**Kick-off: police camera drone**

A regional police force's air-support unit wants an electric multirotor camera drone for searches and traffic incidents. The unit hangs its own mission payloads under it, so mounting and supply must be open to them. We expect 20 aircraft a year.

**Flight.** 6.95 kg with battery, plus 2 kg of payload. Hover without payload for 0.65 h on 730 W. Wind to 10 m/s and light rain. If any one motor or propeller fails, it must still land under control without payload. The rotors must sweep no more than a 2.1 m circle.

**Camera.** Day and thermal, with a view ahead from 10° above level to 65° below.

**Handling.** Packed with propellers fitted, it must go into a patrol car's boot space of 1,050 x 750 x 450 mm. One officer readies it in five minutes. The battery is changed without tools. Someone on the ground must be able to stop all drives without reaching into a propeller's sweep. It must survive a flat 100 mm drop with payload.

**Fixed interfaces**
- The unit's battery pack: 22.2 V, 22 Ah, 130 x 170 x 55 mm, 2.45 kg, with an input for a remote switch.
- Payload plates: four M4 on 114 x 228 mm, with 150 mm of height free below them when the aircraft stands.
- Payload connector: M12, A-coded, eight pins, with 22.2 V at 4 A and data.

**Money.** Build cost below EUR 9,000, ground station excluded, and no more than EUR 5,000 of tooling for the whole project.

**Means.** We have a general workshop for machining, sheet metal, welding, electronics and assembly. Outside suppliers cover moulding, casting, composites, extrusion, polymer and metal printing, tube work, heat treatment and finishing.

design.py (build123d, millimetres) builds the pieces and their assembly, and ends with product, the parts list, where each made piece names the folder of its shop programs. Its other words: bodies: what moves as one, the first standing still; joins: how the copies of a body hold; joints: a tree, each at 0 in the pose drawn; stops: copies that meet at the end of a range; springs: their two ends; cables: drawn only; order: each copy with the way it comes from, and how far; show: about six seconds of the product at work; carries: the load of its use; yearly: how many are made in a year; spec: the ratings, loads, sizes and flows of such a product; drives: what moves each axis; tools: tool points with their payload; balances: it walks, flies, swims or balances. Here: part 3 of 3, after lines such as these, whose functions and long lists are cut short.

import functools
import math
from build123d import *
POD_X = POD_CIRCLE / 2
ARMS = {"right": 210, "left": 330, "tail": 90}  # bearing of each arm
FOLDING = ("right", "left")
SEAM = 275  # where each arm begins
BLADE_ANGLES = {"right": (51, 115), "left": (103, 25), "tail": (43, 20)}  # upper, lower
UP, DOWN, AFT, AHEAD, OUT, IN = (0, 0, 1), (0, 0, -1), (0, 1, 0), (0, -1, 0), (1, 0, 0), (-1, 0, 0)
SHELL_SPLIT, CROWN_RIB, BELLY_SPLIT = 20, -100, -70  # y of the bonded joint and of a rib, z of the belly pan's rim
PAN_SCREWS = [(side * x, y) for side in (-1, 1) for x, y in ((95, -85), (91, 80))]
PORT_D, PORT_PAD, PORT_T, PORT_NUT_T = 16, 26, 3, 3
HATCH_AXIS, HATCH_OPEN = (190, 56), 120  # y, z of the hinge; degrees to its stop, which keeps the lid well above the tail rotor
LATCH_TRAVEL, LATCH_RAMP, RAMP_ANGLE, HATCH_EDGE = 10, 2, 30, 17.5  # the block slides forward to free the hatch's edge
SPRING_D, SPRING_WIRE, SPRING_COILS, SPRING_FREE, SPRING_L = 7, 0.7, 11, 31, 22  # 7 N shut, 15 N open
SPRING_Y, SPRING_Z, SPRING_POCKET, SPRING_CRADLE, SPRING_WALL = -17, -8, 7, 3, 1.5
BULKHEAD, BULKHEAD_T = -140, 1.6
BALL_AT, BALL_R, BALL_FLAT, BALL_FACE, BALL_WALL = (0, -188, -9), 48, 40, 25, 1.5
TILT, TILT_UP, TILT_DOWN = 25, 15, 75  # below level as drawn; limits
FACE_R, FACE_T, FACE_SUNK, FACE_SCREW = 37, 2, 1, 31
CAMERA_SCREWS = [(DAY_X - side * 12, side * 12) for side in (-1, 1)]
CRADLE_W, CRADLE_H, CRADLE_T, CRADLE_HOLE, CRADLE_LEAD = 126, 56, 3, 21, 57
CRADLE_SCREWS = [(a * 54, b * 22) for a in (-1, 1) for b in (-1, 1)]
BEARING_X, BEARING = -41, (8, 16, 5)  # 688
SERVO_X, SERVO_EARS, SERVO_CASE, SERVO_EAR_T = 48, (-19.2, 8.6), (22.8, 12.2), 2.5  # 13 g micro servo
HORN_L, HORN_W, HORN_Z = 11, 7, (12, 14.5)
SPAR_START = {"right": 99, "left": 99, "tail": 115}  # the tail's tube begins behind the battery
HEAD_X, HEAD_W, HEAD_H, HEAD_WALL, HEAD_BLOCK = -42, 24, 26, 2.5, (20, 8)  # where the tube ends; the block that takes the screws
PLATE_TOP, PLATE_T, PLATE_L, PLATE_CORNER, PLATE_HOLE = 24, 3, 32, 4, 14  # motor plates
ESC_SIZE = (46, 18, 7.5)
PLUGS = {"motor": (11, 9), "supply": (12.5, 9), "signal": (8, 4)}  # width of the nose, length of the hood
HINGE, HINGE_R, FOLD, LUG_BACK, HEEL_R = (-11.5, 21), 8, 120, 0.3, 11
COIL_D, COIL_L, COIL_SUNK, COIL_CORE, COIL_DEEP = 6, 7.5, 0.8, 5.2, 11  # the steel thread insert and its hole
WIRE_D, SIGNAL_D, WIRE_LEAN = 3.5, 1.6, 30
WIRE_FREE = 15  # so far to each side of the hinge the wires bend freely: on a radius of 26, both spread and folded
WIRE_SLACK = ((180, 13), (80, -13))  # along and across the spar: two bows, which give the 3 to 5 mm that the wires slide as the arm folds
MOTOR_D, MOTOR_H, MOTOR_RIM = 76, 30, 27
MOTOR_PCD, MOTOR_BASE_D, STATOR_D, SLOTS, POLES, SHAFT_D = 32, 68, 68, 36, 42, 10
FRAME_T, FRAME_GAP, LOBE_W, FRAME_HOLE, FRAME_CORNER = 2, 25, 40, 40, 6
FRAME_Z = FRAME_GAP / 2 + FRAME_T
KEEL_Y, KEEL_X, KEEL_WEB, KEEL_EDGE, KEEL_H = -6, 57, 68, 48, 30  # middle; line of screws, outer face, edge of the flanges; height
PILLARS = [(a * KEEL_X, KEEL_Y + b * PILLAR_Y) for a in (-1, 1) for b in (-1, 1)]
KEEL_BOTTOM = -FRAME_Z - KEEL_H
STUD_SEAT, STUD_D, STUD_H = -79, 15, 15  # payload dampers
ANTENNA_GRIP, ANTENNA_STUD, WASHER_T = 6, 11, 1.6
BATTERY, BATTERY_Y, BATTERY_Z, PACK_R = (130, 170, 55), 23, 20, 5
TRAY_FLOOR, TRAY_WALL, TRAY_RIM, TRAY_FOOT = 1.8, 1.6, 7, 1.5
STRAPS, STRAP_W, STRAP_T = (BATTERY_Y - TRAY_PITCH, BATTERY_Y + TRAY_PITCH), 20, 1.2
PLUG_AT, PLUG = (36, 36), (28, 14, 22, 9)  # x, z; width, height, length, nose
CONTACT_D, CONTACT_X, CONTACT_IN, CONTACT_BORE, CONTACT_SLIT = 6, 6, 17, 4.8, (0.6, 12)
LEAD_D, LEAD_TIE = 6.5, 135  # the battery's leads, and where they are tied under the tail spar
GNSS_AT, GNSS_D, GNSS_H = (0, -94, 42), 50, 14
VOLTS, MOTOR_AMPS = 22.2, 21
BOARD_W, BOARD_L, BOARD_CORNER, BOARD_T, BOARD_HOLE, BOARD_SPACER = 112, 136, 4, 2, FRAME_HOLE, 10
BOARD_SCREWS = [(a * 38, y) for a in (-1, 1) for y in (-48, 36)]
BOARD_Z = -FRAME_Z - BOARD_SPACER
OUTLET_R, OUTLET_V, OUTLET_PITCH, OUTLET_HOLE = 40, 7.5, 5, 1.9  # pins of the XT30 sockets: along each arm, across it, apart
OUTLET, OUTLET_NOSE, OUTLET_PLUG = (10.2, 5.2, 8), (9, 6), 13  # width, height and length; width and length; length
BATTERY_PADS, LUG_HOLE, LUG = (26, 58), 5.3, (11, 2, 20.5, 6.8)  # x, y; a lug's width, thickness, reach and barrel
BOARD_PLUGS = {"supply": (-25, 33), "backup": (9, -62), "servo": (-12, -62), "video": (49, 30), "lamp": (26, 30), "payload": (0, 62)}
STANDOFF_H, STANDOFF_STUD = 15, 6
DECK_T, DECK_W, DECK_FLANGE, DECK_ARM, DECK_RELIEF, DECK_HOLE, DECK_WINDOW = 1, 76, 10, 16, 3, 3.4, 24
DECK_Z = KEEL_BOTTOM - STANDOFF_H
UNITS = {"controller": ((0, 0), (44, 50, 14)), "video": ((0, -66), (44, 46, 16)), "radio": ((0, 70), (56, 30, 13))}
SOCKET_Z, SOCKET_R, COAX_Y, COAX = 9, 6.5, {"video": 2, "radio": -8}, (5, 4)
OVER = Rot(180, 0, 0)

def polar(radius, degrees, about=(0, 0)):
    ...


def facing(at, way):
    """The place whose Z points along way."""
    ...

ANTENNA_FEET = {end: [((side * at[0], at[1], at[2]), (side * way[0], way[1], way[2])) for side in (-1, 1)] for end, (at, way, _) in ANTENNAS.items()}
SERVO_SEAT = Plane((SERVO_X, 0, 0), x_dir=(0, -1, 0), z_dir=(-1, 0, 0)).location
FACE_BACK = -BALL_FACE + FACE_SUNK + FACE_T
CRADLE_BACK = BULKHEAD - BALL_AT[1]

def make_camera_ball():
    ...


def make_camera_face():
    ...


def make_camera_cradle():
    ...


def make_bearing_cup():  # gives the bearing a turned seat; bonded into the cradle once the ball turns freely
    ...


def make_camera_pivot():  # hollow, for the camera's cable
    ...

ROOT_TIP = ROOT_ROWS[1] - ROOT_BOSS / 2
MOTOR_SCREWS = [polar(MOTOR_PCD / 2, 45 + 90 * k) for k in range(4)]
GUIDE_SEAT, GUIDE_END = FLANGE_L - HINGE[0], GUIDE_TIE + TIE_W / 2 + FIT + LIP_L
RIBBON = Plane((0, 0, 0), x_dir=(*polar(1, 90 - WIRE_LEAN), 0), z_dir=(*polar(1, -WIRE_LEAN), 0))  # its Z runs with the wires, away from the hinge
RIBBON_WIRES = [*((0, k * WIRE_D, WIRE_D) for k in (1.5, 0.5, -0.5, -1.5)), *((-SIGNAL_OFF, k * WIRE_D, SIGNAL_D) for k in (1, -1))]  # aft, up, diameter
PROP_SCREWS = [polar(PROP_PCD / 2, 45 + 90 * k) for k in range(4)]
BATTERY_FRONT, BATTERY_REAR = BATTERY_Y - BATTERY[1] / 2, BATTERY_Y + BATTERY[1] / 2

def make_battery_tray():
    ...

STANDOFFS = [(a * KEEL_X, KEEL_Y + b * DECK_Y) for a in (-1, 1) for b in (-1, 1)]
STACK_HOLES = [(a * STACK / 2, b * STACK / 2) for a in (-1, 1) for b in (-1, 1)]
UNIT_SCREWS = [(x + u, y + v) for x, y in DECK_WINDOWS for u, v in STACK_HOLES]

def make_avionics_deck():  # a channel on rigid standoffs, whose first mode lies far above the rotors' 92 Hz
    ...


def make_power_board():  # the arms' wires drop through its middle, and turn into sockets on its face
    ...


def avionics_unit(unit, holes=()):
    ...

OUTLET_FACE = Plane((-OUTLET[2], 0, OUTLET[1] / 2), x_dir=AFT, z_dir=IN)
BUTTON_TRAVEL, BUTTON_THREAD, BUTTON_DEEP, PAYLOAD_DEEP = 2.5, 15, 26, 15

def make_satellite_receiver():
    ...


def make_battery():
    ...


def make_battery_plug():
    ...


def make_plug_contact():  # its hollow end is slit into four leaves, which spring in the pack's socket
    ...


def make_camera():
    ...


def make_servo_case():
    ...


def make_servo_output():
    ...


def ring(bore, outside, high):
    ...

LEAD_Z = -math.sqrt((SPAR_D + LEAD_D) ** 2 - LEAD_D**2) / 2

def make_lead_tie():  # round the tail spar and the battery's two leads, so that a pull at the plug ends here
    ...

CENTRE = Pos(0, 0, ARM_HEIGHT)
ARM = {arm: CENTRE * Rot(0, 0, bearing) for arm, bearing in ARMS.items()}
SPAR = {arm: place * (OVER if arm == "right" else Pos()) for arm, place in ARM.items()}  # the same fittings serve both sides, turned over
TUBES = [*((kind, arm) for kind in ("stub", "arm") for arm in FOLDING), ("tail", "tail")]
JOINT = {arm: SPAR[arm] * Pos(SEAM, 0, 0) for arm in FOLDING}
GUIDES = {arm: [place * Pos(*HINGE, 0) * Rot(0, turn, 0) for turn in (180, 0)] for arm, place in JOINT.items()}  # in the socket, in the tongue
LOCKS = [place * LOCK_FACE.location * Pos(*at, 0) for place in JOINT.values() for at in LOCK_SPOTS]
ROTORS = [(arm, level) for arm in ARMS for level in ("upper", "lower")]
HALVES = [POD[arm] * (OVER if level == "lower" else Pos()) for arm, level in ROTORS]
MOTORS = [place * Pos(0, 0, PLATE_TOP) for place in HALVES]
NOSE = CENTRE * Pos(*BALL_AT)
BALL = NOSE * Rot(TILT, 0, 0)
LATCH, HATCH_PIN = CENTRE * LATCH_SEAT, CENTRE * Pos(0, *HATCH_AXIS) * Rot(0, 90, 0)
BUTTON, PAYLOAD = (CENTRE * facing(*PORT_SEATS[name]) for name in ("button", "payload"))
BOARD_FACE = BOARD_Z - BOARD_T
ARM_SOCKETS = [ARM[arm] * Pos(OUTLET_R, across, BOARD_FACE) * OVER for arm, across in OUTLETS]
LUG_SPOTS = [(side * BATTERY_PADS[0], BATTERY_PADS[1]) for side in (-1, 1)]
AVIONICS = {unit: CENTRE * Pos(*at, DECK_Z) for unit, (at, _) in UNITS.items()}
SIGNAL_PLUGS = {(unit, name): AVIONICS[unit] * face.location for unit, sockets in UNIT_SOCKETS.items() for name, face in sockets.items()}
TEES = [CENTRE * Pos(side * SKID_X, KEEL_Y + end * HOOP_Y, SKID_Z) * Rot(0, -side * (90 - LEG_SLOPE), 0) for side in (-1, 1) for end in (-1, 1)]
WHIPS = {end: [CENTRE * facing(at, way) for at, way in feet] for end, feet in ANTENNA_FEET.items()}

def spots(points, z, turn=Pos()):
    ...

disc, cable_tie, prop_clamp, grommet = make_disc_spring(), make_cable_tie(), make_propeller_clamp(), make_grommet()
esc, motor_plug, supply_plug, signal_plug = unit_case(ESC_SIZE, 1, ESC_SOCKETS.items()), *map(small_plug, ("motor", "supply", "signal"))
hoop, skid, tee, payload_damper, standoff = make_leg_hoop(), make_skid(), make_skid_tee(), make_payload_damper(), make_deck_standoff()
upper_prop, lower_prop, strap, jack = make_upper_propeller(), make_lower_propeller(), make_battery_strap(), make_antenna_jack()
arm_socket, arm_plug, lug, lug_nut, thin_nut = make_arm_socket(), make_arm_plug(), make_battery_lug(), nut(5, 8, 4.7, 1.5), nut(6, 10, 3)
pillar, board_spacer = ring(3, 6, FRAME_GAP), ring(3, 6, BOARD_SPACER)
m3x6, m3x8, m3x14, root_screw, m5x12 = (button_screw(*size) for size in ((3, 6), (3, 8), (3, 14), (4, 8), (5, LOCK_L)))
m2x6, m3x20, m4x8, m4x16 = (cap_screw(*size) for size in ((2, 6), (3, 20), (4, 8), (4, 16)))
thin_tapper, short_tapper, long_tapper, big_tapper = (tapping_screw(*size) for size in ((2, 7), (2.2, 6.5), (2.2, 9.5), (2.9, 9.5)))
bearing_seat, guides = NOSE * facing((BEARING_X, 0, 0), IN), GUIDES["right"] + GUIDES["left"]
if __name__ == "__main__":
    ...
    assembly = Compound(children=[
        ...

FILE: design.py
        CENTRE * make_battery_tray(),  # Battery tray-1
        *[place * m3x8 for place in spots(PILLARS, FRAME_Z + TRAY_FOOT)],  # Tray screw
        CENTRE * Pos(0, BATTERY_Y, BATTERY_Z) * make_battery(),  # Battery-1
        CENTRE * Pos(PLUG_AT[0], BATTERY_REAR, PLUG_AT[1]) * make_battery_plug(),  # Battery plug-1
        *[CENTRE * facing((PLUG_AT[0] + x, BATTERY_REAR, PLUG_AT[1]), AFT) * make_plug_contact() for x in (-CONTACT_X, CONTACT_X)],  # Plug contact
        *[CENTRE * Pos(0, y, BATTERY_Z) * strap for y in STRAPS],  # Battery strap
        CENTRE * Pos(*GNSS_AT) * make_satellite_receiver(),  # Satellite receiver-1
        CENTRE * Pos(0, LEAD_TIE, 0) * Plane.XZ.location * make_lead_tie(),  # Lead tie-1
        CENTRE * Pos(0, 0, BOARD_Z) * Rot(0, 180, 0) * make_power_board(),  # Power board-1
        *[place * board_spacer for place in spots(BOARD_SCREWS, BOARD_Z)],  # Board spacer
        *[place * m3x6 for place in spots(BOARD_SCREWS, -FRAME_GAP / 2) + spots(BOARD_SCREWS, BOARD_FACE, OVER)],  # Board screw
        *[place * arm_socket for place in ARM_SOCKETS],  # Arm socket
        *[place * OUTLET_FACE.location * arm_plug for place in ARM_SOCKETS],  # Arm plug
        *[place * lug for place in spots(LUG_SPOTS, BOARD_FACE, Rot(0, 180, 0))],  # Battery lug
        *[place * m5x12 for place in spots(LUG_SPOTS, BOARD_Z)],  # Lug screw
        *[place * lug_nut for place in spots(LUG_SPOTS, BOARD_FACE - LUG[1], OVER)],  # Lug nut
        *[place * standoff for place in spots(STANDOFFS, KEEL_BOTTOM, OVER)],  # Deck standoff
        CENTRE * Pos(0, 0, DECK_Z - DECK_T) * make_avionics_deck(),  # Avionics deck-1
        *[place * m3x6 for place in spots(UNIT_SCREWS + STANDOFFS, DECK_Z - DECK_T, OVER)],  # Deck screw
        AVIONICS["controller"] * avionics_unit("controller", STACK_HOLES),  # Flight controller-1
        AVIONICS["video"] * avionics_unit("video", STACK_HOLES),  # Video link-1
        AVIONICS["radio"] * avionics_unit("radio"),  # Telemetry radio-1
        *[place * signal_plug for place in SIGNAL_PLUGS.values()],  # Signal plug
        NOSE * make_camera_cradle(),  # Camera cradle-1
        *[NOSE * facing((x, CRADLE_BACK - CRADLE_T, z), AHEAD) * big_tapper for x, z in CRADLE_SCREWS],  # Cradle screw
        *[CENTRE * facing((x, BULKHEAD, BALL_AT[2]), AHEAD) * grommet for x in (-CRADLE_LEAD, CRADLE_LEAD)],  # Grommet
        bearing_seat * make_bearing_cup(),  # Bearing cup-1
        bearing_seat * ring(11, BEARING[1], BEARING[2]),  # Bearing outer ring-1
        bearing_seat * ring(BEARING[0], 10.6, BEARING[2]),  # Bearing inner ring-1
        bearing_seat * Pos(0, 0, BEARING[2]) * OVER * make_camera_pivot(),  # Camera pivot-1
        NOSE * SERVO_SEAT * make_servo_case(),  # Servo case-1
        NOSE * SERVO_SEAT * make_servo_output(),  # Servo output-1
        *[NOSE * SERVO_SEAT * Pos(x, 0, 0) * OVER * thin_tapper for x in SERVO_EARS],  # Servo screw
        NOSE * SERVO_SEAT * Pos(0, 0, HORN_Z[1] + 2) * m2x6,  # Horn screw-1
        BALL * make_camera_ball(),  # Camera ball-1
        BALL * make_camera_face(),  # Camera face-1
        BALL * make_camera(),  # Camera-1
        *[BALL * facing((x, FACE_BACK - FACE_T, z), AHEAD) * m2x6 for x, z in CAMERA_SCREWS],  # Camera screw
        *[BALL * facing((0, FACE_BACK - FACE_T, z), AHEAD) * short_tapper for z in (-FACE_SCREW, FACE_SCREW)],  # Face screw
    ])


# ---------------------------------------------------------------- the product

def copies(piece, *numbers):
    return [f"{piece}-{k}" for k in numbers]


def batch(piece, count, index=0):
    """The index-th run of count copies."""
    return copies(piece, *range(index * count + 1, (index + 1) * count + 1))


def point(place, at=(0, 0, 0)):
    return [round(v, 3) for v in (place * Pos(*at)).position]


def heading(place, way=UP):
    return [round(v, 5) for v in ((place * Pos(*way)).position - place.position).normalized()]


def put(names, way=UP, travel=30, place=CENTRE):
    return {"put": [names] if isinstance(names, str) else names, "from": heading(place, way), "travel": travel}


def lead(name, place, *moves):
    """A way in of several moves, from the place outward."""
    return {"put": [name], "path": [point(Rot(*place.orientation), move) for move in moves]}


def group(name, *steps):
    return {"group": name, "steps": list(steps)}


def first(*names):
    return {"put": list(names)}


def tapped(d, pitch, points, start, end):
    return [{"male": False, "d": d, "pitch": pitch, "from": [x, y, start], "to": [x, y, end]} for x, y in points]


def thread(d, pitch, start, end, male=True):
    return {"male": male, "d": d, "pitch": pitch, "from": [0, 0, start], "to": [0, 0, end]}


def made(name, material, finish, **more):
    return {name: {"folder": name.lower().replace(" ", "_"), "material": material, "finish": finish, **more}}


def bought(name, sold_as, material=None, finish=None, grams=None, **more):
    return {name: {"bought": sold_as, **{key: value for key, value in (("material", material), ("finish", finish), ("grams", grams)) if value}, **more}}


SILVER, BLACK, CHARCOAL = "#c4c7cc paint", "black plastic", "#2b2d31 paint"
MOTOR = "brushless outrunner motor 6808, 160 KV, 6S, 21 A peak, 76 x 30"
SERVO = "micro servo with single-arm horn, metal gears, 5 V, 0.18 N m"
VIDEO_WHIP, TELEMETRY_WHIP = "whip antenna 2.4 GHz, 120 mm, with bulkhead jack", "whip antenna 868 MHz, 140 mm, with bulkhead jack"
JACK_THREAD = [thread(6, 0.75, 0, -ANTENNA_STUD)]
BATTERY_PLUG = "anti-spark plug, keyed, two poles 150 A and two signal pins"
STOP_BUTTON, PAYLOAD_SOCKET = "sealed push button switch 16 mm, latching, 3 A, with 12 V ring light", "sealed panel socket M12, A-coded, 8 pins, 30 V, 2 A"
CABLE_TIE = "cable tie 3.6 wide, nylon"
ARM_BODY = {"right": "right arm", "left": "left arm", "tail": "frame"}
ROTOR_NAMES = [f"{arm} {level} rotor" for arm, level in ROTORS]
PROPELLERS = [f"{level.title()} propeller-{k // 2 + 1}" for k, (_, level) in enumerate(ROTORS)]
LOCK_NAMES = [f"{arm} lock {k}" for arm in FOLDING for k in (1, 2)]
OUTER_SPARS, INNER_SPARS = ([*batch(piece, 2), "Tail spar-1"] for piece in ("Arm spar", "Stub"))
UNIT_NAMES = {"controller": "Flight controller-1", "video": "Video link-1", "radio": "Telemetry radio-1"}

PIECES = {
    **made("Front shell", "PA12", SILVER), **made("Rear shell", "PA12", SILVER), **made("Belly pan", "PA12", SILVER), **made("Arm", "PA12", SILVER),
    **made("Hatch", "PA12", CHARCOAL), **made("Nose panel", "PA12", "#3c3e43 paint"),
    **made("Camera ball", "PA12", BLACK), **made("Camera face", "PA12", BLACK), **made("Camera cradle", "PA12", BLACK),
    **made("Battery tray", "PA12", BLACK), **made("Skid tee", "PA12", BLACK), **made("Wire guide", "PA12", BLACK), **made("Latch keeper", "PA12", BLACK),
    **made("Tail spar", "carbon fibre epoxy", "black"), **made("Stub", "carbon fibre epoxy", "black"),
    **made("Arm spar", "carbon fibre epoxy", "black"),
    **made("Leg hoop", "alloy steel 42CrMo4", "black paint"), **made("Skid", "aluminium 7075-T6", "black anodised"),
    **made("Frame plate", "aluminium 7075-T6", "aluminium"), **made("Keel", "aluminium 5052-H32", "aluminium"),
    **made("Avionics deck", "aluminium 5052-H32", "aluminium"),
    **made("Spar root", "aluminium 6061-T6", "aluminium"), **made("Motor head", "aluminium 6061-T6", "aluminium"),
    **made("Motor plate", "aluminium 6061-T6", "aluminium"),
    **made("Fold socket", "aluminium 6061-T6", "aluminium"), **made("Fold tongue", "aluminium 6061-T6", "aluminium"),
    **made("Leg saddle", "aluminium 6061-T6", "aluminium"), **made("Leg cap", "aluminium 6061-T6", "aluminium"),
    **made("Hinge pin", "stainless steel 303", "stainless steel"), **made("Friction pin", "stainless steel 303", "stainless steel"),
    **made("Camera pivot", "aluminium 6061-T6", "aluminium"), **made("Bearing cup", "aluminium 6061-T6", "aluminium"),
    **made("Hatch pin", "stainless steel 303", "stainless steel"), **made("Propeller clamp", "aluminium 6061-T6", "aluminium"),
    **made("Latch", "acetal (POM)", "#c8203c plastic"), **made("Latch spring", "stainless steel 304", "stainless steel"),
    **made("Power board", "FR4", "green"),
    **bought("Motor base", MOTOR, "aluminium 7075", "black anodised", 34, threads=tapped(4, 0.7, MOTOR_SCREWS, 0, 5)),
    **bought("Motor windings", MOTOR, "copper on silicon steel", "#5a2c1c paint", 98),
    **bought("Motor bearing", MOTOR, "bearing steel", "steel", 5.5),
    **bought("Motor bell", MOTOR, "aluminium and steel", "aluminium", 67, threads=tapped(3, 0.5, PROP_SCREWS, MOTOR_H, MOTOR_H - 6)),
    **bought("Upper propeller", "carbon propeller 26 x 8.5, clockwise", "carbon fibre epoxy", "#66686e paint", 72),
    **bought("Lower propeller", "carbon propeller 26 x 8.5, anticlockwise", "carbon fibre epoxy", "#66686e paint", 72),
    **bought("Speed controller", "brushless speed controller 40 A, 6S, 46 x 18 x 7.5, with two keyed sockets", "FR4 and aluminium", BLACK, 16),
    **bought("Motor plug", "keyed plug with latch, three poles, 30 A", "PA6 and brass", "yellow plastic", 1.2),
    **bought("Supply plug", "keyed plug with latch, two poles 30 A and two signal pins", "PA6 and brass", "yellow plastic", 1.6),
    **bought("Signal plug", "keyed plug with latch, 1.25 mm pitch, four poles, 1 A", "PA6 and brass", "white plastic", 0.2),
    **bought("Arm socket", "keyed board socket XT30, right angle, two poles, 30 A", "PA6 and brass", "yellow plastic", 1.3),
    **bought("Arm plug", "keyed plug XT30, two poles, 30 A", "PA6 and brass", "yellow plastic", 0.9),
    **bought("Battery lug", "tubular cable lug 10 mm2, hole 5.3", "copper, tinned", "tin", 3.5),
    **bought("Battery", "lithium polymer battery pack 6S 22.2 V 22 Ah 15C in a hard case, with protection board, remote switch input, thermistor and socket",
             "cells in a PC-ABS case", "#27406e plastic", 2450),
    **bought("Battery plug", BATTERY_PLUG, "PA6", "yellow plastic", 8), **bought("Plug contact", BATTERY_PLUG, "brass", "gold", 6),
    **bought("Battery strap", "hook-and-loop strap 20 x 450", "fabric", "black", 7, flexible=True),
    **bought("Stop button body", STOP_BUTTON, "stainless steel 304", "stainless steel", 13.7, threads=[thread(PORT_D, 1, 0, -BUTTON_THREAD)]),

    **bought("Stop button", STOP_BUTTON, "stainless steel 304", "stainless steel", 2.3),
    **bought("Stop button nut", STOP_BUTTON, "nickel brass", "nickel", 2.4, threads=[thread(PORT_D, 1, 0, PORT_NUT_T, male=False)]),
    **bought("Payload socket", PAYLOAD_SOCKET, "brass, nickel plated", "nickel", 21, threads=[thread(PORT_D, 1.5, 0, -PAYLOAD_DEEP)]),
    **bought("Payload socket nut", PAYLOAD_SOCKET, "brass, nickel plated", "nickel", 2.8, threads=[thread(PORT_D, 1.5, 0, PORT_NUT_T, male=False)]),
    **bought("Flight controller", "flight controller with damped gyros, accelerometers and barometer, two supply inputs, 5 V 2.5 W", "FR4 and ABS",
             "#d9741c plastic", 36, threads=tapped(3, 0.5, STACK_HOLES, 0, 5.5)),
    **bought("Video link", "video transmitter 2.4 GHz, two inputs, two antennas, 12 V 6 W", "FR4 and aluminium", "grey anodised", 48,
             threads=tapped(3, 0.5, STACK_HOLES, 0, 5.5)),
    **bought("Telemetry radio", "control and telemetry radio 868 MHz, two antennas, 5 V 2 W", "FR4 and aluminium", "grey anodised", 16),
    **bought("Satellite receiver", "GNSS receiver with compass, 5 V 0.5 W", "FR4 and ABS", BLACK, 30),
    **bought("Video antenna", VIDEO_WHIP, "TPU on steel wire", BLACK, 7), **bought("Video jack", VIDEO_WHIP, "brass", "brass", 5, threads=JACK_THREAD),
    **bought("Telemetry antenna", TELEMETRY_WHIP, "TPU on steel wire", BLACK, 9),
    **bought("Telemetry jack", TELEMETRY_WHIP, "brass", "brass", 5, threads=JACK_THREAD),
    **bought("Camera", "camera module with day and thermal sensor, 12 V 2 W", "aluminium and glass", "#101a16 plastic", 42,
             threads=[{"male": False, "d": 2, "pitch": 0.4, "from": [x, FACE_BACK, z], "to": [x, FACE_BACK + 5, z]} for x, z in CAMERA_SCREWS]),
    **bought("Servo case", SERVO, "pa6, glass-filled", BLACK, 12.7),
    **bought("Servo output", SERVO, "brass", "brass", 1.1, threads=tapped(2, 0.4, [(0, 0)], HORN_Z[1], HORN_Z[1] - 5)),
    **bought("Bearing outer ring", "BEARING 688"), **bought("Bearing inner ring", "BEARING 688"),
    **bought("Payload damper", "rubber buffer mount 15 x 15 M4, stud 10 mm and tapped hole", "rubber on steel", "black", 7.6,
             threads=[thread(4, 0.7, 0, -10), thread(4, 0.7, STUD_H, STUD_H - 4, male=False)]),
    **bought("Deck standoff", "hexagon spacer M3 x 15 with a stud of 6, brass", "brass", "brass", 3.34,
             threads=[thread(3, 0.5, -0.75, -STANDOFF_STUD), thread(3, 0.5, STANDOFF_H, STANDOFF_H - STANDOFF_STUD, male=False)]),
    **bought("Disc spring", "disc spring 20 x 10.2 x 1.1, 1.55 high when free, DIN 2093 series A", "spring steel 51CrV4", "phosphated, dark grey", 2.01),
    **bought("Shim ring", "shim ring 10 x 16 x 0.5, steel, DIN 988", "steel strip, cold rolled", "steel", 0.48),
    **bought("Friction washer", "vulcanised fibre washer 10 x 16 x 1", "vulcanised fibre", "#7a3524 plastic", 0.15),
    **bought("Thread insert", "wire thread insert M5 x 1.5 d, screw-locking, DIN 8140 B", "stainless steel 304", "stainless steel", 0.4,
             threads=[thread(COIL_D, 0.8, 0, COIL_L), thread(5, 0.8, 0, COIL_L, male=False)]),
    **bought("Hatch gasket", "self-adhesive foam sealing tape 4 x 3, very soft polyurethane, 4 kPa at 25 %", "foam", "black", 1),
    **bought("Grommet", "rubber grommet, blind, for a 10 mm hole, 10 x 7, 1.5 mm panel", "rubber", "black rubber", 0.7, flexible=True),
    **bought("Cable tie", CABLE_TIE, "PA6", BLACK, 0.3), **bought("Lead tie", CABLE_TIE, "PA6", BLACK, 0.9),
    **bought("Skid plug", "ribbed plug for round tube 10 x 1", "LDPE", BLACK, 0.5),
    **bought("Pillar", "aluminium round spacer M3 x 25, threaded, outside 6", "aluminium", "aluminium", 1.5, threads=tapped(3, 0.5, [(0, 0)], 0, FRAME_GAP)),
    **bought("Board spacer", "aluminium round spacer M3 x 10, threaded, outside 6", "aluminium", "aluminium", 0.6,
             threads=tapped(3, 0.5, [(0, 0)], 0, BOARD_SPACER)),
    **bought("Hatch clip", "DIN6799 3.2", finish="stainless steel"), **bought("Antenna washer", "ISO7089 M6"), **bought("Pan insert", "INSERT M3x4"),
    **bought("Clinch nut", "CLINCH M3"), **bought("Antenna nut", "ISO4035 M6x0.75"), **bought("Lug nut", "ISO7040 M5"),
    **bought("Lock screw", "ISO7380 M5x12", finish="blackened steel"), **bought("Lug screw", "ISO7380 M5x12"), **bought("Spigot screw", "ISO4026 M3x4"),
    **bought("Hinge screw", "ISO10642 M4x12", finish="stainless steel"), **bought("Friction screw", "ISO10642 M4x16", finish="stainless steel"),
    **bought("Propeller screw", "ISO7380 M3x14", finish="stainless steel"), **bought("Root screw", "ISO7380 M4x8"),
    **bought("Keel screw", "ISO7380 M3x8"), **bought("Tray screw", "ISO7380 M3x8"), **bought("Pan screw", "ISO7380 M3x8", finish="stainless steel"),
    **bought("Board screw", "ISO7380 M3x6"), **bought("Deck screw", "ISO7380 M3x6"),
    **bought("Motor screw", "ISO4762 M4x8"), **bought("Pod screw", "ISO4762 M4x16", finish="blackened steel"), **bought("Leg screw", "ISO4762 M3x20"),
    **bought("Horn screw", "ISO4762 M2x6"), **bought("Camera screw", "ISO4762 M2x6", finish="blackened steel"),
    **bought("Panel screw", "TAPPING 2.2x9.5", finish="blackened steel"), **bought("Face screw", "TAPPING 2.2x6.5", finish="blackened steel"),
    **bought("Servo screw", "TAPPING 2x7"), **bought("Cradle screw", "TAPPING 2.9x9.5"), **bought("Latch screw", "TAPPING 2.9x9.5"),
}


def motor_parts(k):
    return [f"Motor base-{k + 1}", f"Motor windings-{k + 1}", *batch("Motor bearing", 2, k)]


def arm_body(i):
    singles = ("Arm", "Arm spar", "Fold tongue", "Motor head", "Hinge pin", "Hinge screw", "Friction pin", "Friction screw")
    pairs = ("Speed controller", "Supply plug", "Motor plug", "Motor plate", "Pod screw", "Thread insert", "Disc spring")
    return [*(f"{piece}-{i + 1}" for piece in singles), *(name for piece in pairs for name in batch(piece, 2, i)),
            f"Wire guide-{2 * i + 2}", *batch("Spigot screw", 2, 2 + i), *batch("Motor screw", 8, i),
            *motor_parts(2 * i), *motor_parts(2 * i + 1)]


LATCH_PARTS = ["Latch-1", "Latch keeper-1", "Latch screw-1"]
BODIES = {
    "frame": ["Frame plate-1"],
    **{ARM_BODY[arm]: arm_body(i) for i, arm in enumerate(FOLDING)},
    **{name: [f"Motor bell-{k + 1}", PROPELLERS[k], f"Propeller clamp-{k + 1}", *batch("Propeller screw", 4, k)] for k, name in enumerate(ROTOR_NAMES)},
    **{name: [f"Lock screw-{k + 1}"] for k, name in enumerate(LOCK_NAMES)},
    "camera": ["Camera ball-1", "Camera face-1", "Camera-1", "Camera pivot-1", "Bearing inner ring-1", "Servo output-1", "Horn screw-1",
               *batch("Camera screw", 2), *batch("Face screw", 2)],
    "hatch": ["Hatch-1"], "latch": LATCH_PARTS, "stop button": ["Stop button-1"]}

SPIN = [-1 if level == "upper" else 1 for _, level in ROTORS]
# For folding, the front blades lie along their arms and the tail blades across.
STOWED = {name: way * (ARMS[arm] + 90 * (arm == "tail") - BLADE_ANGLES[arm][level == "lower"]) % 180
          for name, way, (arm, level) in zip(ROTOR_NAMES, SPIN, ROTORS)}
UNLOCKED = 30 * 360  # a lock screw is out of the collar; it leaves its thread after 8 turns
JOINTS = [
    # The lock screws hold an arm spread; without them it stays where it is put, by the sprung washer on its hinge.
    *({"name": f"{arm} fold", "type": "hinge", "on": "frame", "moves": ARM_BODY[arm], "at": point(JOINT[arm], (*HINGE, 0)), "axis": heading(JOINT[arm]),
       "range": [0, FOLD],
       "after": {**{name: UNLOCKED for name in LOCK_NAMES[2 * i:2 * i + 2]}, **STOWED}, "holds_by": [f"Disc spring-{2 * i + 1}", f"Shim ring-{i + 1}"]}
      for i, arm in enumerate(FOLDING)),
    *({"name": name, "type": "screw", "on": ARM_BODY[FOLDING[k // 2]], "moves": name, "at": point(place), "axis": heading(place), "pitch": 0.8,
       "range": [0, UNLOCKED], "comes_out": True} for k, (name, place) in enumerate(zip(LOCK_NAMES, LOCKS))),
    *({"name": name, "type": "hinge", "on": ARM_BODY[arm], "moves": name, "at": point(place), "axis": [0, 0, way]}
      for name, (arm, _), place, way in zip(ROTOR_NAMES, ROTORS, MOTORS, SPIN)),
    {"name": "camera tilt", "type": "hinge", "on": "frame", "moves": "camera", "at": point(NOSE), "axis": OUT, "range": [-TILT - TILT_UP, TILT_DOWN - TILT]},
    {"name": "latch", "type": "slide", "on": "frame", "moves": "latch", "at": point(LATCH), "axis": heading(LATCH, AHEAD), "range": [0, LATCH_TRAVEL]},
    {"name": "stop button", "type": "slide", "on": "frame", "moves": "stop button", "at": point(BUTTON), "axis": heading(BUTTON, DOWN),
     "range": [0, BUTTON_TRAVEL]},
    # The latch holds the hatch shut; open, it leans on its stop by its weight.
    {"name": "hatch", "type": "hinge", "on": "frame", "moves": "hatch", "at": point(CENTRE, (0, *HATCH_AXIS)), "axis": IN, "range": [0, HATCH_OPEN],
     "after": {"latch": LATCH_TRAVEL}, "holds_by": "hand"}]

# Machine screws go in with medium threadlocker; the four lock screws, which are undone for transport, are gripped by their inserts' locking coil.
# Each leg cap clamps its hoop in the saddle, across a gap that its two screws draw together
JOINS = [
    ["Front shell-1", "Rear shell-1", "glue"],
    # beads of polyurethane sealant, which a knife parts when an arm is changed
    *([spar_, shell, "glue"] for spar_, shell in zip(INNER_SPARS, ("Front shell-1", "Front shell-1", "Rear shell-1"))),
    # epoxy, with glass beads that keep the carbon spars off the aluminium
    *([f"{piece}-{i + 1}", spars[i], "glue"] for i in range(3)
      for piece, spars in (("Spar root", INNER_SPARS), ("Motor head", OUTER_SPARS), ("Arm", OUTER_SPARS))),
    *(join for i in range(2) for k, (fitting, spars) in enumerate((("Fold socket", INNER_SPARS), ("Fold tongue", OUTER_SPARS)), 2 * i + 1) for join in (
        [f"{fitting}-{i + 1}", spars[i], "glue"], [f"Wire guide-{k}", f"{fitting}-{i + 1}", "glue"])),
    *([name, spar_, "glue"] for k, spar_ in enumerate(INNER_SPARS[:2] + OUTER_SPARS) for name in batch("Spigot screw", 2, k)),
    *([name, f"Keel-{k + 1}", "press"] for k in range(2) for name in batch("Clinch nut", 6, k)),
    *([f"Pan insert-{k + 1}", "Front shell-1" if y < SHELL_SPLIT else "Rear shell-1", "press"] for k, (_, y) in enumerate(PAN_SCREWS)),
    *([f"Skid tee-{k + 1}", f"Leg hoop-{k % 2 + 1}", "glue"] for k in range(4)),
    *([f"{piece}-{k + 1}", f"Skid-{k // 2 + 1}", how] for k in range(4) for piece, how in (("Skid plug", "press"), ("Skid tee", "glue"))),
    ["Bearing cup-1", "Camera cradle-1", "glue"], ["Bearing outer ring-1", "Bearing cup-1", "press"],
    ["Camera pivot-1", "Bearing inner ring-1", "press"], ["Camera pivot-1", "Camera ball-1", "glue"],
    *([f"Cable tie-{i + 1}", f"Wire guide-{2 * i + 1}", "tie"] for i in range(2)),
    ["Lead tie-1", "Tail spar-1", "tie"], *([name, "Front shell-1", "snap"] for name in batch("Grommet", 2)),
    *([name, "Power board-1", "solder"] for name in batch("Arm socket", 6)),
    # self-adhesive foam and tape, under the speed controllers of the heat-conducting kind, which peel off again
    ["Hatch gasket-1", "Front shell-1", "glue"], ["Hatch gasket-1", "Rear shell-1", "glue"],
    *([f"Speed controller-{k + 1}", f"Motor head-{k // 2 + 1}", "glue"] for k in range(6)),
    ["Telemetry radio-1", "Avionics deck-1", "glue"], ["Satellite receiver-1", "Battery tray-1", "glue"],
    # plugs, which their sprung contacts hold and a hand pulls
    *([name, "Battery-1", "press"] for name in batch("Plug contact", 2)),
    *([f"{plug}-{k + 1}", f"{into}-{k + 1}", "press"] for k in range(6)
      for plug, into in (("Supply plug", "Speed controller"), ("Motor plug", "Speed controller"), ("Arm plug", "Arm socket"))),
    *([f"Signal plug-{k + 1}", UNIT_NAMES[unit], "press"] for k, (unit, _) in enumerate(SIGNAL_PLUGS)),
    # straps that stay in the tray, and close over the battery by hook and loop
    *([name, other, "tie"] for name in batch("Battery strap", 2) for other in ("Battery-1", "Battery tray-1"))]


def cable(d, colour, *stops):
    """stops: body, place, point and heading."""
    return {"d": d, "finish": f"{colour} rubber", "through": [[body, point(place, at), heading(place, way)] for body, place, at, way in stops]}


def loom(d, colours, *stops):
    """Wires side by side; stops as for a cable."""
    def beside(way, count):
        way, lean = Vector(way).normalized(), Vector(1, -1, 1)
        return (lean - way * lean.dot(way)).normalized() * d * count

    def shifted(body, place, at, way, count):
        at, way = Vector(point(place, at)), heading(place, way)
        return body, Pos(), tuple(at + beside(way, count)), way

    return [cable(d, colour, *(shifted(*stop, k - (len(colours) - 1) / 2) for stop in stops)) for k, colour in enumerate(colours)]


def framed(*stops):
    return [("frame", CENTRE, at, way) for at, way in stops]


def leaving(unit, name):
    return "frame", SIGNAL_PLUGS[unit, name], (0, 0, PLUGS["signal"][1]), UP


def entering(unit, name):
    return "frame", SIGNAL_PLUGS[unit, name], (0, 0, PLUGS["signal"][1]), DOWN


def from_board(name):
    return framed(*(((*BOARD_PLUGS[name], BOARD_FACE - drop), DOWN) for drop in (0, 7)))


PLUG_END, PLUG_Z = ESC_SIZE[0] / 2 + PLUGS["supply"][1], (HEAD_BLOCK[1] + ESC_SIZE[2]) / 2
OUTLET_END, OUTLET_Z, WIRE_BEND = OUTLET_R - OUTLET[2] - OUTLET_PLUG, BOARD_FACE - OUTLET[1] / 2, 3 * WIRE_D


def arm_wire(arm, colour, wire):
    """From a speed controller along the spar, upright through the fold, and down at the centre to its plug."""
    (aft, z, d), place, body, flip = wire, ARM[arm], ARM_BODY[arm], -1 if arm == "right" else 1
    level, pole = math.copysign(1, z), 0 if d < WIRE_D else 1 if abs(z) > WIRE_D else -1
    y = flip * aft
    stops = [(body, place, (POD_X - PLUG_END - x, flip * WIRE_D * pole, level * PLUG_Z), IN) for x in (0, 12)]
    if arm in FOLDING:
        inner, outer = (guide_ * RIBBON.location for guide_ in GUIDES[arm])
        stops += [*((body, place, (SEAM + x, y + flip * bow, z), IN) for x, bow in WIRE_SLACK),
                  *((body, outer, (aft, flip * z, along), DOWN) for along in (GUIDE_END, WIRE_FREE)),
                  *(("frame", inner, (aft, -flip * z, along), UP) for along in (WIRE_FREE, GUIDE_END))]
    stops += [("frame", place, (x, y, z), IN) for x in (SEAM - 100, SPAR_START[arm] + ROOT_TIP + 6)]
    if not pole:
        foot = (SOCKET_R, level * 1.5)
        return cable(d, colour, *stops, ("frame", place, (14, foot[1], z), IN), ("frame", place, (3, foot[1], z - 11), DOWN),
                     ("frame", place, (*foot, DECK_Z + UNITS["controller"][1][2] + PLUGS["signal"][1]), DOWN))
    across = level * OUTLET_V - pole * OUTLET_PITCH / 2
    drop = [("frame", place, (OUTLET_END - WIRE_BEND, across, height), DOWN) for height in (z - WIRE_BEND, OUTLET_Z + WIRE_BEND)]
    return cable(d, colour, *stops, ("frame", place, (OUTLET_END, across, z), IN), *drop, ("frame", place, (OUTLET_END, across, OUTLET_Z), OUT))


def phase_wire(k, pole):
    """Led round the pod's wall between its two shelves, so that the motor lifts clear of the pod before it is unplugged."""
    r, z = PLUG_END + 10, PLUG_Z + 2.6 * (1 - pole)
    stops = [((PLUG_END, 3.2 * pole, PLUG_Z), OUT), *(((*polar(r, a), z), (*polar(1, a + 90), 0)) for a in (17 + 4 * pole, 60, 102)),
             ((*polar(MOTOR_BASE_D / 2 - 2, 135 + 6 * pole), PLATE_TOP), UP)]
    return cable(2.5, "black", *((ARM_BODY[ROTORS[k][0]], HALVES[k], at, way) for at, way in stops))


def battery_lead(side, colour):
    x, y, z = PLUG_AT[0] + side * CONTACT_X, BATTERY_REAR + PLUG[2], PLUG_AT[1]
    return cable(LEAD_D, colour, *framed(
        ((x, y - 3, z), AFT), ((x, y + 35, z), AFT), ((x, y + 59, z - 26), DOWN), ((x / 2 + 2 * side, y + 40, LEAD_Z - 1), (-0.65, -0.75, -0.15)),
        ((side * LEAD_D / 2, LEAD_TIE, LEAD_Z), AHEAD), ((side * BATTERY_PADS[0], BATTERY_PADS[1] + LUG[2], BOARD_FACE - LUG[3] / 2), AHEAD)))


def antenna_lead(end, side, unit, *stops):
    (at, way), ((_, y), size) = ANTENNA_FEET[end][side > 0], UNITS[unit]
    way, start = Vector(way).normalized(), ((size[0] / 2 + COAX[1], y + COAX_Y[unit], UNIT_Z), OUT)
    return cable(1.8, "brown", *framed(*(((side * x, y, z), (side * a, b, c)) for (x, y, z), (a, b, c) in (start, *stops)),
                                       (tuple(Vector(at) - way * ANTENNA_STUD), tuple(way))))


UNIT_Z = DECK_Z + SOCKET_Z
TWO_WIRES, THREE_WIRES, FOUR_WIRES = ("red", "black"), ("red", "black", "yellow"), ("red", "black", "yellow", "white")
# Supply rails
#   22.2 V (25.2 full), 39 A in hover (57 with payload), 128 A peak: battery with its own electronic switch, anti-spark plug, two 8 AWG leads with lugs,
#       power board with shunts
#   Stop: the latching button in the flank, outside the rotors' discs, shuts off the battery's switch through the plug's signal pins, and so every drive;
#       its ring is lit from the 12 V rail while the aircraft is live. A broken wire leaves the power on, as flight demands.
#   22.2 V, 21 A peak each: six 30 A fuses on the power board, so that a short costs one rotor only; an XT30 plug, a pair of 14 AWG wires and a plug to each
#       40 A speed controller; a plug and three 16 AWG phase wires to each motor
#   22.2 V, 4 A: fused, to two pairs of pins of the payload socket; its other four pins carry the payload's data to the video link
#   5 V, 1 A: fused converter on the power board, four wires with current and voltage signals to the flight controller,
#       which feeds the satellite receiver and the radio through their own leads
#   5 V, 2 A: a second fused converter, to the flight controller's backup input, and through a 1 A fuse of its own to the tilt servo,
#       whose pulse crosses the board
#   12 V, 1 A: fused converter on the power board, to the button's ring and the video link, and from there through the hollow pivot to the camera
# Signals: a screened lead from the flight controller to each speed controller; coaxial leads from the two radios to their four antennas.
# The pilot's commands come by the 868 MHz radio. The motors are sensorless and have no brakes; they run only when the flight controller is armed.
CABLES = [
    *(arm_wire(arm, colour, wire) for arm in ARMS for colour, wire in zip(("red", "black", "black", "red", "white", "white"), RIBBON_WIRES)),
    *(phase_wire(k, pole) for k in range(6) for pole in (-1, 0, 1)),
    battery_lead(1, "red"), battery_lead(-1, "black"),
    *loom(1.2, FOUR_WIRES, *from_board("supply"), *framed(((-36, 18, -47), (-0.2, -1, -0.4))), entering("controller", "supply")),
    *loom(1.2, THREE_WIRES, *from_board("backup"), *framed(((20, -50, -39), (0.7, 0.7, 0)), ((35, -19, -48), AFT)), entering("controller", "backup")),
    *loom(1.2, TWO_WIRES, *from_board("video"), *framed(((42, 12, -45), AHEAD), ((40, -39, -52), AHEAD)), entering("video", "12 V")),
    *loom(1.2, ("white", "black"), leaving("controller", "video"), entering("video", "data")),
    *loom(1.2, FOUR_WIRES, leaving("controller", "radio"), *framed(((35, 18, UNIT_Z), AFT), ((20, 46, UNIT_Z), AFT)), entering("radio", "link")),
    *loom(1.2, FOUR_WIRES, *framed(((0, GNSS_AT[1] - GNSS_D / 2, GNSS_AT[2] + 4), AHEAD), ((0, -130, 35), DOWN), ((-10, -100, -10), (-0.2, 0.5, -1)),
                                   ((-27, -72, -39), AFT), ((-36, -19, -47), AFT)), entering("controller", "satellite")),
    *loom(1.2, THREE_WIRES, *from_board("servo"), *framed(((-8, -72, -39), (0.6, -0.8, 0)), ((34, -92, -28), (0.5, -0.8, 0.4))),
          *(("frame", NOSE, at, AHEAD) for at in ((CRADLE_LEAD, CRADLE_BACK + 6, 0), (CRADLE_LEAD, CRADLE_BACK - 6, 0), (SERVO_X + 10, 16.7, 0)))),
    *loom(1.2, THREE_WIRES, ("camera", BALL, (0, FACE_BACK + 12, 0), AFT), ("camera", BALL, (-12, 0, 0), IN),
          ("frame", NOSE, (BEARING_X - BEARING[2] - 1, 0, 0), IN),
          *(("frame", NOSE, at, AFT) for at in ((-CRADLE_LEAD - 1, 10, 0), (-CRADLE_LEAD, CRADLE_BACK - 6, 0), (-CRADLE_LEAD, CRADLE_BACK + 6, 0))),
          *framed(((-40, -98, -35), (0.1, 0.8, -0.6))), entering("video", "camera")),
    *loom(1.2, TWO_WIRES, *from_board("lamp"), *framed(((48, 40, -45), OUT), ((74, 44, -45), OUT)), ("frame", BUTTON, (0, -3, -BUTTON_DEEP), UP)),
    *loom(1.2, ("blue", "blue"), ("frame", BUTTON, (0, 3, -BUTTON_DEEP), DOWN), *framed(
        ((100, 76, 2), (-0.2, 1, 0.4)), ((64, 142, 42), (-0.8, 0.6, 0.2)), ((PLUG_AT[0], BATTERY_REAR + PLUG[2], PLUG_AT[1] + 5), AHEAD))),
    *loom(1.6, TWO_WIRES, *from_board("payload"), *framed(((0, 74, -41), AFT), ((0, 125, -39), AFT)), ("frame", PAYLOAD, (0, 0, -PAYLOAD_DEEP), UP)),
    cable(3, "green", leaving("video", "payload"), *framed(((-43, -36, -54), AFT), ((-43, 60, -55), AFT), ((-36, 102, -42), (0.4, 1, 0))),
          ("frame", PAYLOAD, (0, 4, -PAYLOAD_DEEP), UP)),
    *(antenna_lead("front", side, "video", ((66, -62, UNIT_Z + 2), (1, -0.1, 0.1)), ((83, -85, -42), (0.1, -1, 0.4)), ((84, -120, -36), (0.1, -1, 0)))
      for side in (-1, 1)),
    *(antenna_lead("rear", side, "radio", ((68, 62, UNIT_Z + 1), (1, 0.1, 0.2)), ((98, 69, -43), (1, 0.1, 0))) for side in (-1, 1))]


def spigot_step(kind, arm):
    return put(batch("Spigot screw", 2, TUBES.index((kind, arm))), UP, 15, SPAR[arm])


def head_steps(i):
    """The two speed controllers are stuck on the motor head and plugged in; then the arm's skin slides over it."""
    steps = [step for k in (2 * i, 2 * i + 1) for step in (put(f"Speed controller-{k + 1}", UP, 20, HALVES[k]),
                                                          lead(f"Supply plug-{k + 1}", HALVES[k], (-40, 0, 0)))]
    return [group(f"head {i + 1}", first(f"Motor head-{i + 1}"), *steps), put(f"@head {i + 1}", OUT, 30, ARM[list(ARMS)[i]])]


def fitting_steps(name, k, arm, way):
    """A fold fitting gets its wire guide."""
    return [first(name), put(f"Wire guide-{k}", way, 25, SPAR[arm])]


def folding_arm(i):
    """A whole arm is built and wired on the bench, pushed through its shoulder, and screwed between the frame plates."""
    arm, n = FOLDING[i], i + 1
    place = SPAR[arm]
    outer = group(f"outer arm {n}", *fitting_steps(f"Fold tongue-{n}", 2 * n, arm, OUT), put(batch("Thread insert", 2, i), UP, 12, LOCKS[2 * i]),
                  put(f"Arm spar-{n}", OUT, 30, place), *head_steps(i), spigot_step("arm", arm), put(f"Arm-{n}", OUT, 380, place),
                  put(f"Friction washer-{n}", DOWN, 10))
    return [group(f"arm {n}", *fitting_steps(f"Fold socket-{n}", 2 * n - 1, arm, IN), {"put": [f"Cable tie-{n}"], "in_place": "tied"},
                  put(f"Stub-{n}", IN, 30, place), put(f"Spar root-{n}", IN, 30, place),
                  spigot_step("stub", arm), outer, put(f"@outer arm {n}", OUT, 40, place), put(f"Hinge pin-{n}", UP, 20), put(f"Hinge screw-{n}", UP, 20),
                  *(put(name, DOWN, 20) for name in (f"Shim ring-{n}", *batch("Disc spring", 2, i), f"Friction pin-{n}", f"Friction screw-{n}")),
                  put(batch("Lock screw", 2, i), UP, 25, LOCKS[2 * i])),
            put(f"@arm {n}", OUT, 220, place), put(batch("Root screw", 4, 2 * i), UP, 15), put(batch("Root screw", 4, 2 * i + 1), DOWN, 15)]


def pod_steps(i):
    """The two motors go in from above and below, and the pod screws clamp both plates to the head."""
    steps, halves = [], (2 * i, 2 * i + 1)
    for k in halves:
        steps += [lead(f"Motor plug-{k + 1}", HALVES[k], (8, 0, 0), (0, 0, 10), (-14, 0, 0), (0, 0, 50)),
                  group(f"motor {k + 1}", first(*motor_parts(k), f"Motor bell-{k + 1}"), put(f"Motor plate-{k + 1}", DOWN, 20, HALVES[k]),
                        put(batch("Motor screw", 4, k), DOWN, 40, HALVES[k])),
                  put(f"@motor {k + 1}", UP, 70, HALVES[k])]
    return steps + [put(f"Pod screw-{k + 1}", AHEAD, 50, HALVES[k]) for k in halves]


def antenna_steps(end, link, nuts):
    steps = []
    for k, place in enumerate(WHIPS[end]):
        steps.append(put([f"{link} jack-{k + 1}", f"{link} antenna-{k + 1}"], UP, 20, place))
        steps += [put(f"Antenna {part}-{nuts + k}", DOWN, 5.5, place) for part in ("washer", "nut")]
    return steps


def plug_steps(*names):
    return [put(f"Signal plug-{k + 1}", UP, 8, place) for k, ((_, name), place) in enumerate(SIGNAL_PLUGS.items()) if name in names]


ORDER = [
    first("Frame plate-1"), put(batch("Board spacer", 4), DOWN), put(batch("Board screw", 4)),
    group("tail spar", first("Tail spar-1"), put("Spar root-3", AHEAD), *head_steps(2), spigot_step("tail", "tail")),
    put("@tail spar"), put(batch("Root screw", 4, 5), DOWN), put(batch("Pillar", 4)), put("Frame plate-2"), put(batch("Root screw", 4, 4)),
    group("front shell", first("Front shell-1"), *antenna_steps("front", "Video", 1), put(batch("Grommet", 2), AHEAD, 10),
          put(copies("Pan insert", 1, 3), DOWN, 10), put("Latch-1", UP, 20, LATCH), lead("Latch spring-1", LATCH, (0, 8, 0), (0, 0, -20)),
          put("Latch keeper-1", DOWN, 20, LATCH), put("Latch screw-1", DOWN, 20, LATCH)),
    put("@front shell", AHEAD, 750), *folding_arm(0), *folding_arm(1),
    *(step for k in range(2) for step in (group(f"keel {k + 1}", first(f"Keel-{k + 1}"), put(batch("Clinch nut", 6, k), UP, 10)),
                                          lead(f"@keel {k + 1}", CENTRE, (0, 0, -6), (0, 300, 0)), put(batch("Keel screw", 2, k), DOWN, 80))),
    lead("Battery tray-1", CENTRE, (0, 0, 9), (0, 200, 0), (0, 0, 60)), put(batch("Tray screw", 4), UP, 100),
    group("rear shell", first("Rear shell-1"), *antenna_steps("rear", "Telemetry", 3), put(copies("Pan insert", 2, 4), DOWN, 10),
          put(["Stop button body-1", "Stop button-1"], UP, 35, BUTTON), put("Stop button nut-1", DOWN, 30, BUTTON),
          put("Payload socket-1", UP, 25, PAYLOAD), put("Payload socket nut-1", DOWN, 20, PAYLOAD)),
    put("@rear shell", AFT, 700), put("Arm-3", AFT, 380),
    put(batch("Leg saddle", 4), DOWN, 60), put(batch("Leg hoop", 2), DOWN, 60), put(batch("Leg cap", 4), DOWN, 40), put(batch("Leg screw", 8), DOWN, 40),
    *(put(f"Skid tee-{k + 1}", DOWN, 30, place) for k, place in enumerate(TEES)), put(batch("Skid", 2), AHEAD, 560), put(copies("Skid plug", 1, 3), AHEAD),
    put(copies("Skid plug", 2, 4), AFT),
    # What follows comes out again with hand tools, while the frame stays in its shell; nothing is soldered in there.
    group("board", first("Power board-1"), put(batch("Arm socket", 6), DOWN, 10), put(batch("Lug screw", 2), UP, 15), put(batch("Battery lug", 2), DOWN, 15),
          put(batch("Lug nut", 2), DOWN, 15)),
    put("@board", DOWN, 90), put(batch("Board screw", 4, 1), DOWN, 80), {"put": ["Lead tie-1"], "in_place": "tied"},
    *(lead(f"Arm plug-{k + 1}", place, (-OUTLET_NOSE[1] - 0.5, 0, 0), (0, 0, 60)) for k, place in enumerate(ARM_SOCKETS)),
    *(step for i in range(3) for step in pod_steps(i)),
    lead("Satellite receiver-1", CENTRE, (0, 0, 4), (0, 80, 0), (0, 0, 80)), put(batch("Deck standoff", 4), DOWN, 50),
    group("deck", first("Avionics deck-1"), put(list(UNIT_NAMES.values())), put(batch("Deck screw", 8), DOWN),
          *plug_steps(*(name for _, name in SIGNAL_PLUGS))),  # the leads are long enough to be plugged in before the deck is lifted
    put("@deck", DOWN, 60), put(batch("Deck screw", 4, 2), DOWN, 40), put(batch("Payload damper", 4), DOWN), put("Belly pan-1", DOWN, 40),
    put(batch("Pan screw", 4), DOWN),
    group("camera", first("Camera cradle-1"), put("Camera ball-1", AHEAD, 80),
          group("pivot", first("Bearing cup-1"), put(["Bearing outer ring-1", "Bearing inner ring-1"], OUT, 15), put("Camera pivot-1", IN)), put("@pivot", IN),
          put(["Servo case-1", "Servo output-1"], OUT), put(batch("Servo screw", 2), OUT), put("Horn screw-1", IN, 100),
          group("lens", first("Camera face-1"), put("Camera-1", AFT, 20, BALL), put(batch("Camera screw", 2), AHEAD, 20, BALL)), put("@lens", AHEAD, 30, BALL),
          put(batch("Face screw", 2), AHEAD, 20, BALL)),
    put("@camera", AHEAD, 80), put(batch("Cradle screw", 4), AHEAD, 80), put("Nose panel-1", AHEAD, 90), put(batch("Panel screw", 4), AHEAD),
    put("Battery-1", UP, 100), {"put": batch("Battery strap", 2), "in_place": "threaded"},  # threaded before the battery, and closed after it
    {"put": ["Battery plug-1", *batch("Plug contact", 2)], "path": [[0, CONTACT_IN + 2, 0], [0, 0, 80]]},
    put("Hatch gasket-1", UP, 100),
    {**put("Hatch-1", UP, 100), "aside": {name: point(Rot(*LATCH.orientation), (0, -LATCH_TRAVEL, 0)) for name in LATCH_PARTS}},
    put("Hatch pin-1", OUT, 60), put(batch("Hatch clip", 2), UP, 10),
    *(put(name, UP, 25, place) for k, place in enumerate(HALVES) for name in (PROPELLERS[k], f"Propeller clamp-{k + 1}", batch("Propeller screw", 4, k)))]

EMPTY_GRAMS, BATTERY_GRAMS, PAYLOAD_KG = 4500, 2450, 2
POD_THRUST = 61  # N from a coaxial pair at 2750 rpm, 1.25 N m and 21 A each; the three pairs give 1.9 times the loaded weight


def spinning(turns):
    return {name: 360 * turns + STOWED[name] for name in ROTOR_NAMES}


product = {
    "name": "Three-arm coaxial police camera multirotor",
    "yearly": 20,
    "pieces": PIECES,
    "bodies": BODIES,
    "joins": JOINS,
    "joints": JOINTS,
    "stops": [*({"joint": f"{arm} fold", "at": at, "between": [f"Fold tongue-{i + 1}", f"Fold socket-{i + 1}"]} for i, arm in enumerate(FOLDING)
                for at in (0, FOLD)),
              *({"joint": name, "at": 0, "between": [f"Lock screw-{k + 1}", f"Fold socket-{k // 2 + 1}"]} for k, name in enumerate(LOCK_NAMES)),
              *({"joint": "latch", "at": at, "between": ["Latch-1", "Front shell-1"]} for at in (0, LATCH_TRAVEL)),
              {"joint": "hatch", "at": HATCH_OPEN, "between": ["Hatch-1", "Rear shell-1"]}],
    "springs": [{"copy": "Latch spring-1", "from": ["frame", point(LATCH, (0, SPRING_Y, SPRING_Z))],
                 "to": ["latch", point(LATCH, (0, SPRING_Y + SPRING_L, SPRING_Z))]}],
    "drives": [*({"joint": name, "by": [f"Motor windings-{k + 1}", f"Motor bell-{k + 1}"], "rated": 0.8, "peak": 1.25, "speed": 16500}
                 for k, name in enumerate(ROTOR_NAMES)),
               {"joint": "camera tilt", "by": ["Servo case-1", "Servo output-1"], "rated": 0.06, "peak": 0.18, "speed": 300}],
    "tools": [{"on": "Payload damper-1", "at": point(CENTRE, (0, KEEL_Y, STUD_SEAT - STUD_H)), "payload_kg": PAYLOAD_KG}],
    "balances": True,
    # The payload hangs on the dampers' bond, at 0.03 MPa; its own mount adds a lanyard round a hoop.
    "carries": [{"on": batch("Payload damper", 4), "newtons": 10 * PAYLOAD_KG}],
    "cables": CABLES,
    "order": ORDER,
    "show": [{"move": {**spinning(3), "camera tilt": -TILT - TILT_UP}, "seconds": 1.5, "steady": True},
             {"move": {**spinning(8), "camera tilt": TILT_DOWN - TILT}, "seconds": 2, "steady": True},
             {"move": {**spinning(10), "camera tilt": 0, "stop button": BUTTON_TRAVEL}, "seconds": 1, "steady": True},
             {"move": {**{name: UNLOCKED for name in LOCK_NAMES}, "latch": LATCH_TRAVEL}, "seconds": 0.6},
             {"move": {"right fold": FOLD, "left fold": FOLD, "hatch": HATCH_OPEN}, "seconds": 1.6},
             {"move": {**{name: 0 for name in LOCK_NAMES}, "latch": 0}, "seconds": 0.5}],
    "spec": {"grams": EMPTY_GRAMS + BATTERY_GRAMS, "volts": VOLTS, "watts": 730, "run_hours": 0.65,
             "loads": [{"on": f"Motor head-{k}", "newtons": POD_THRUST, "way": UP} for k in (1, 2, 3)]},
}
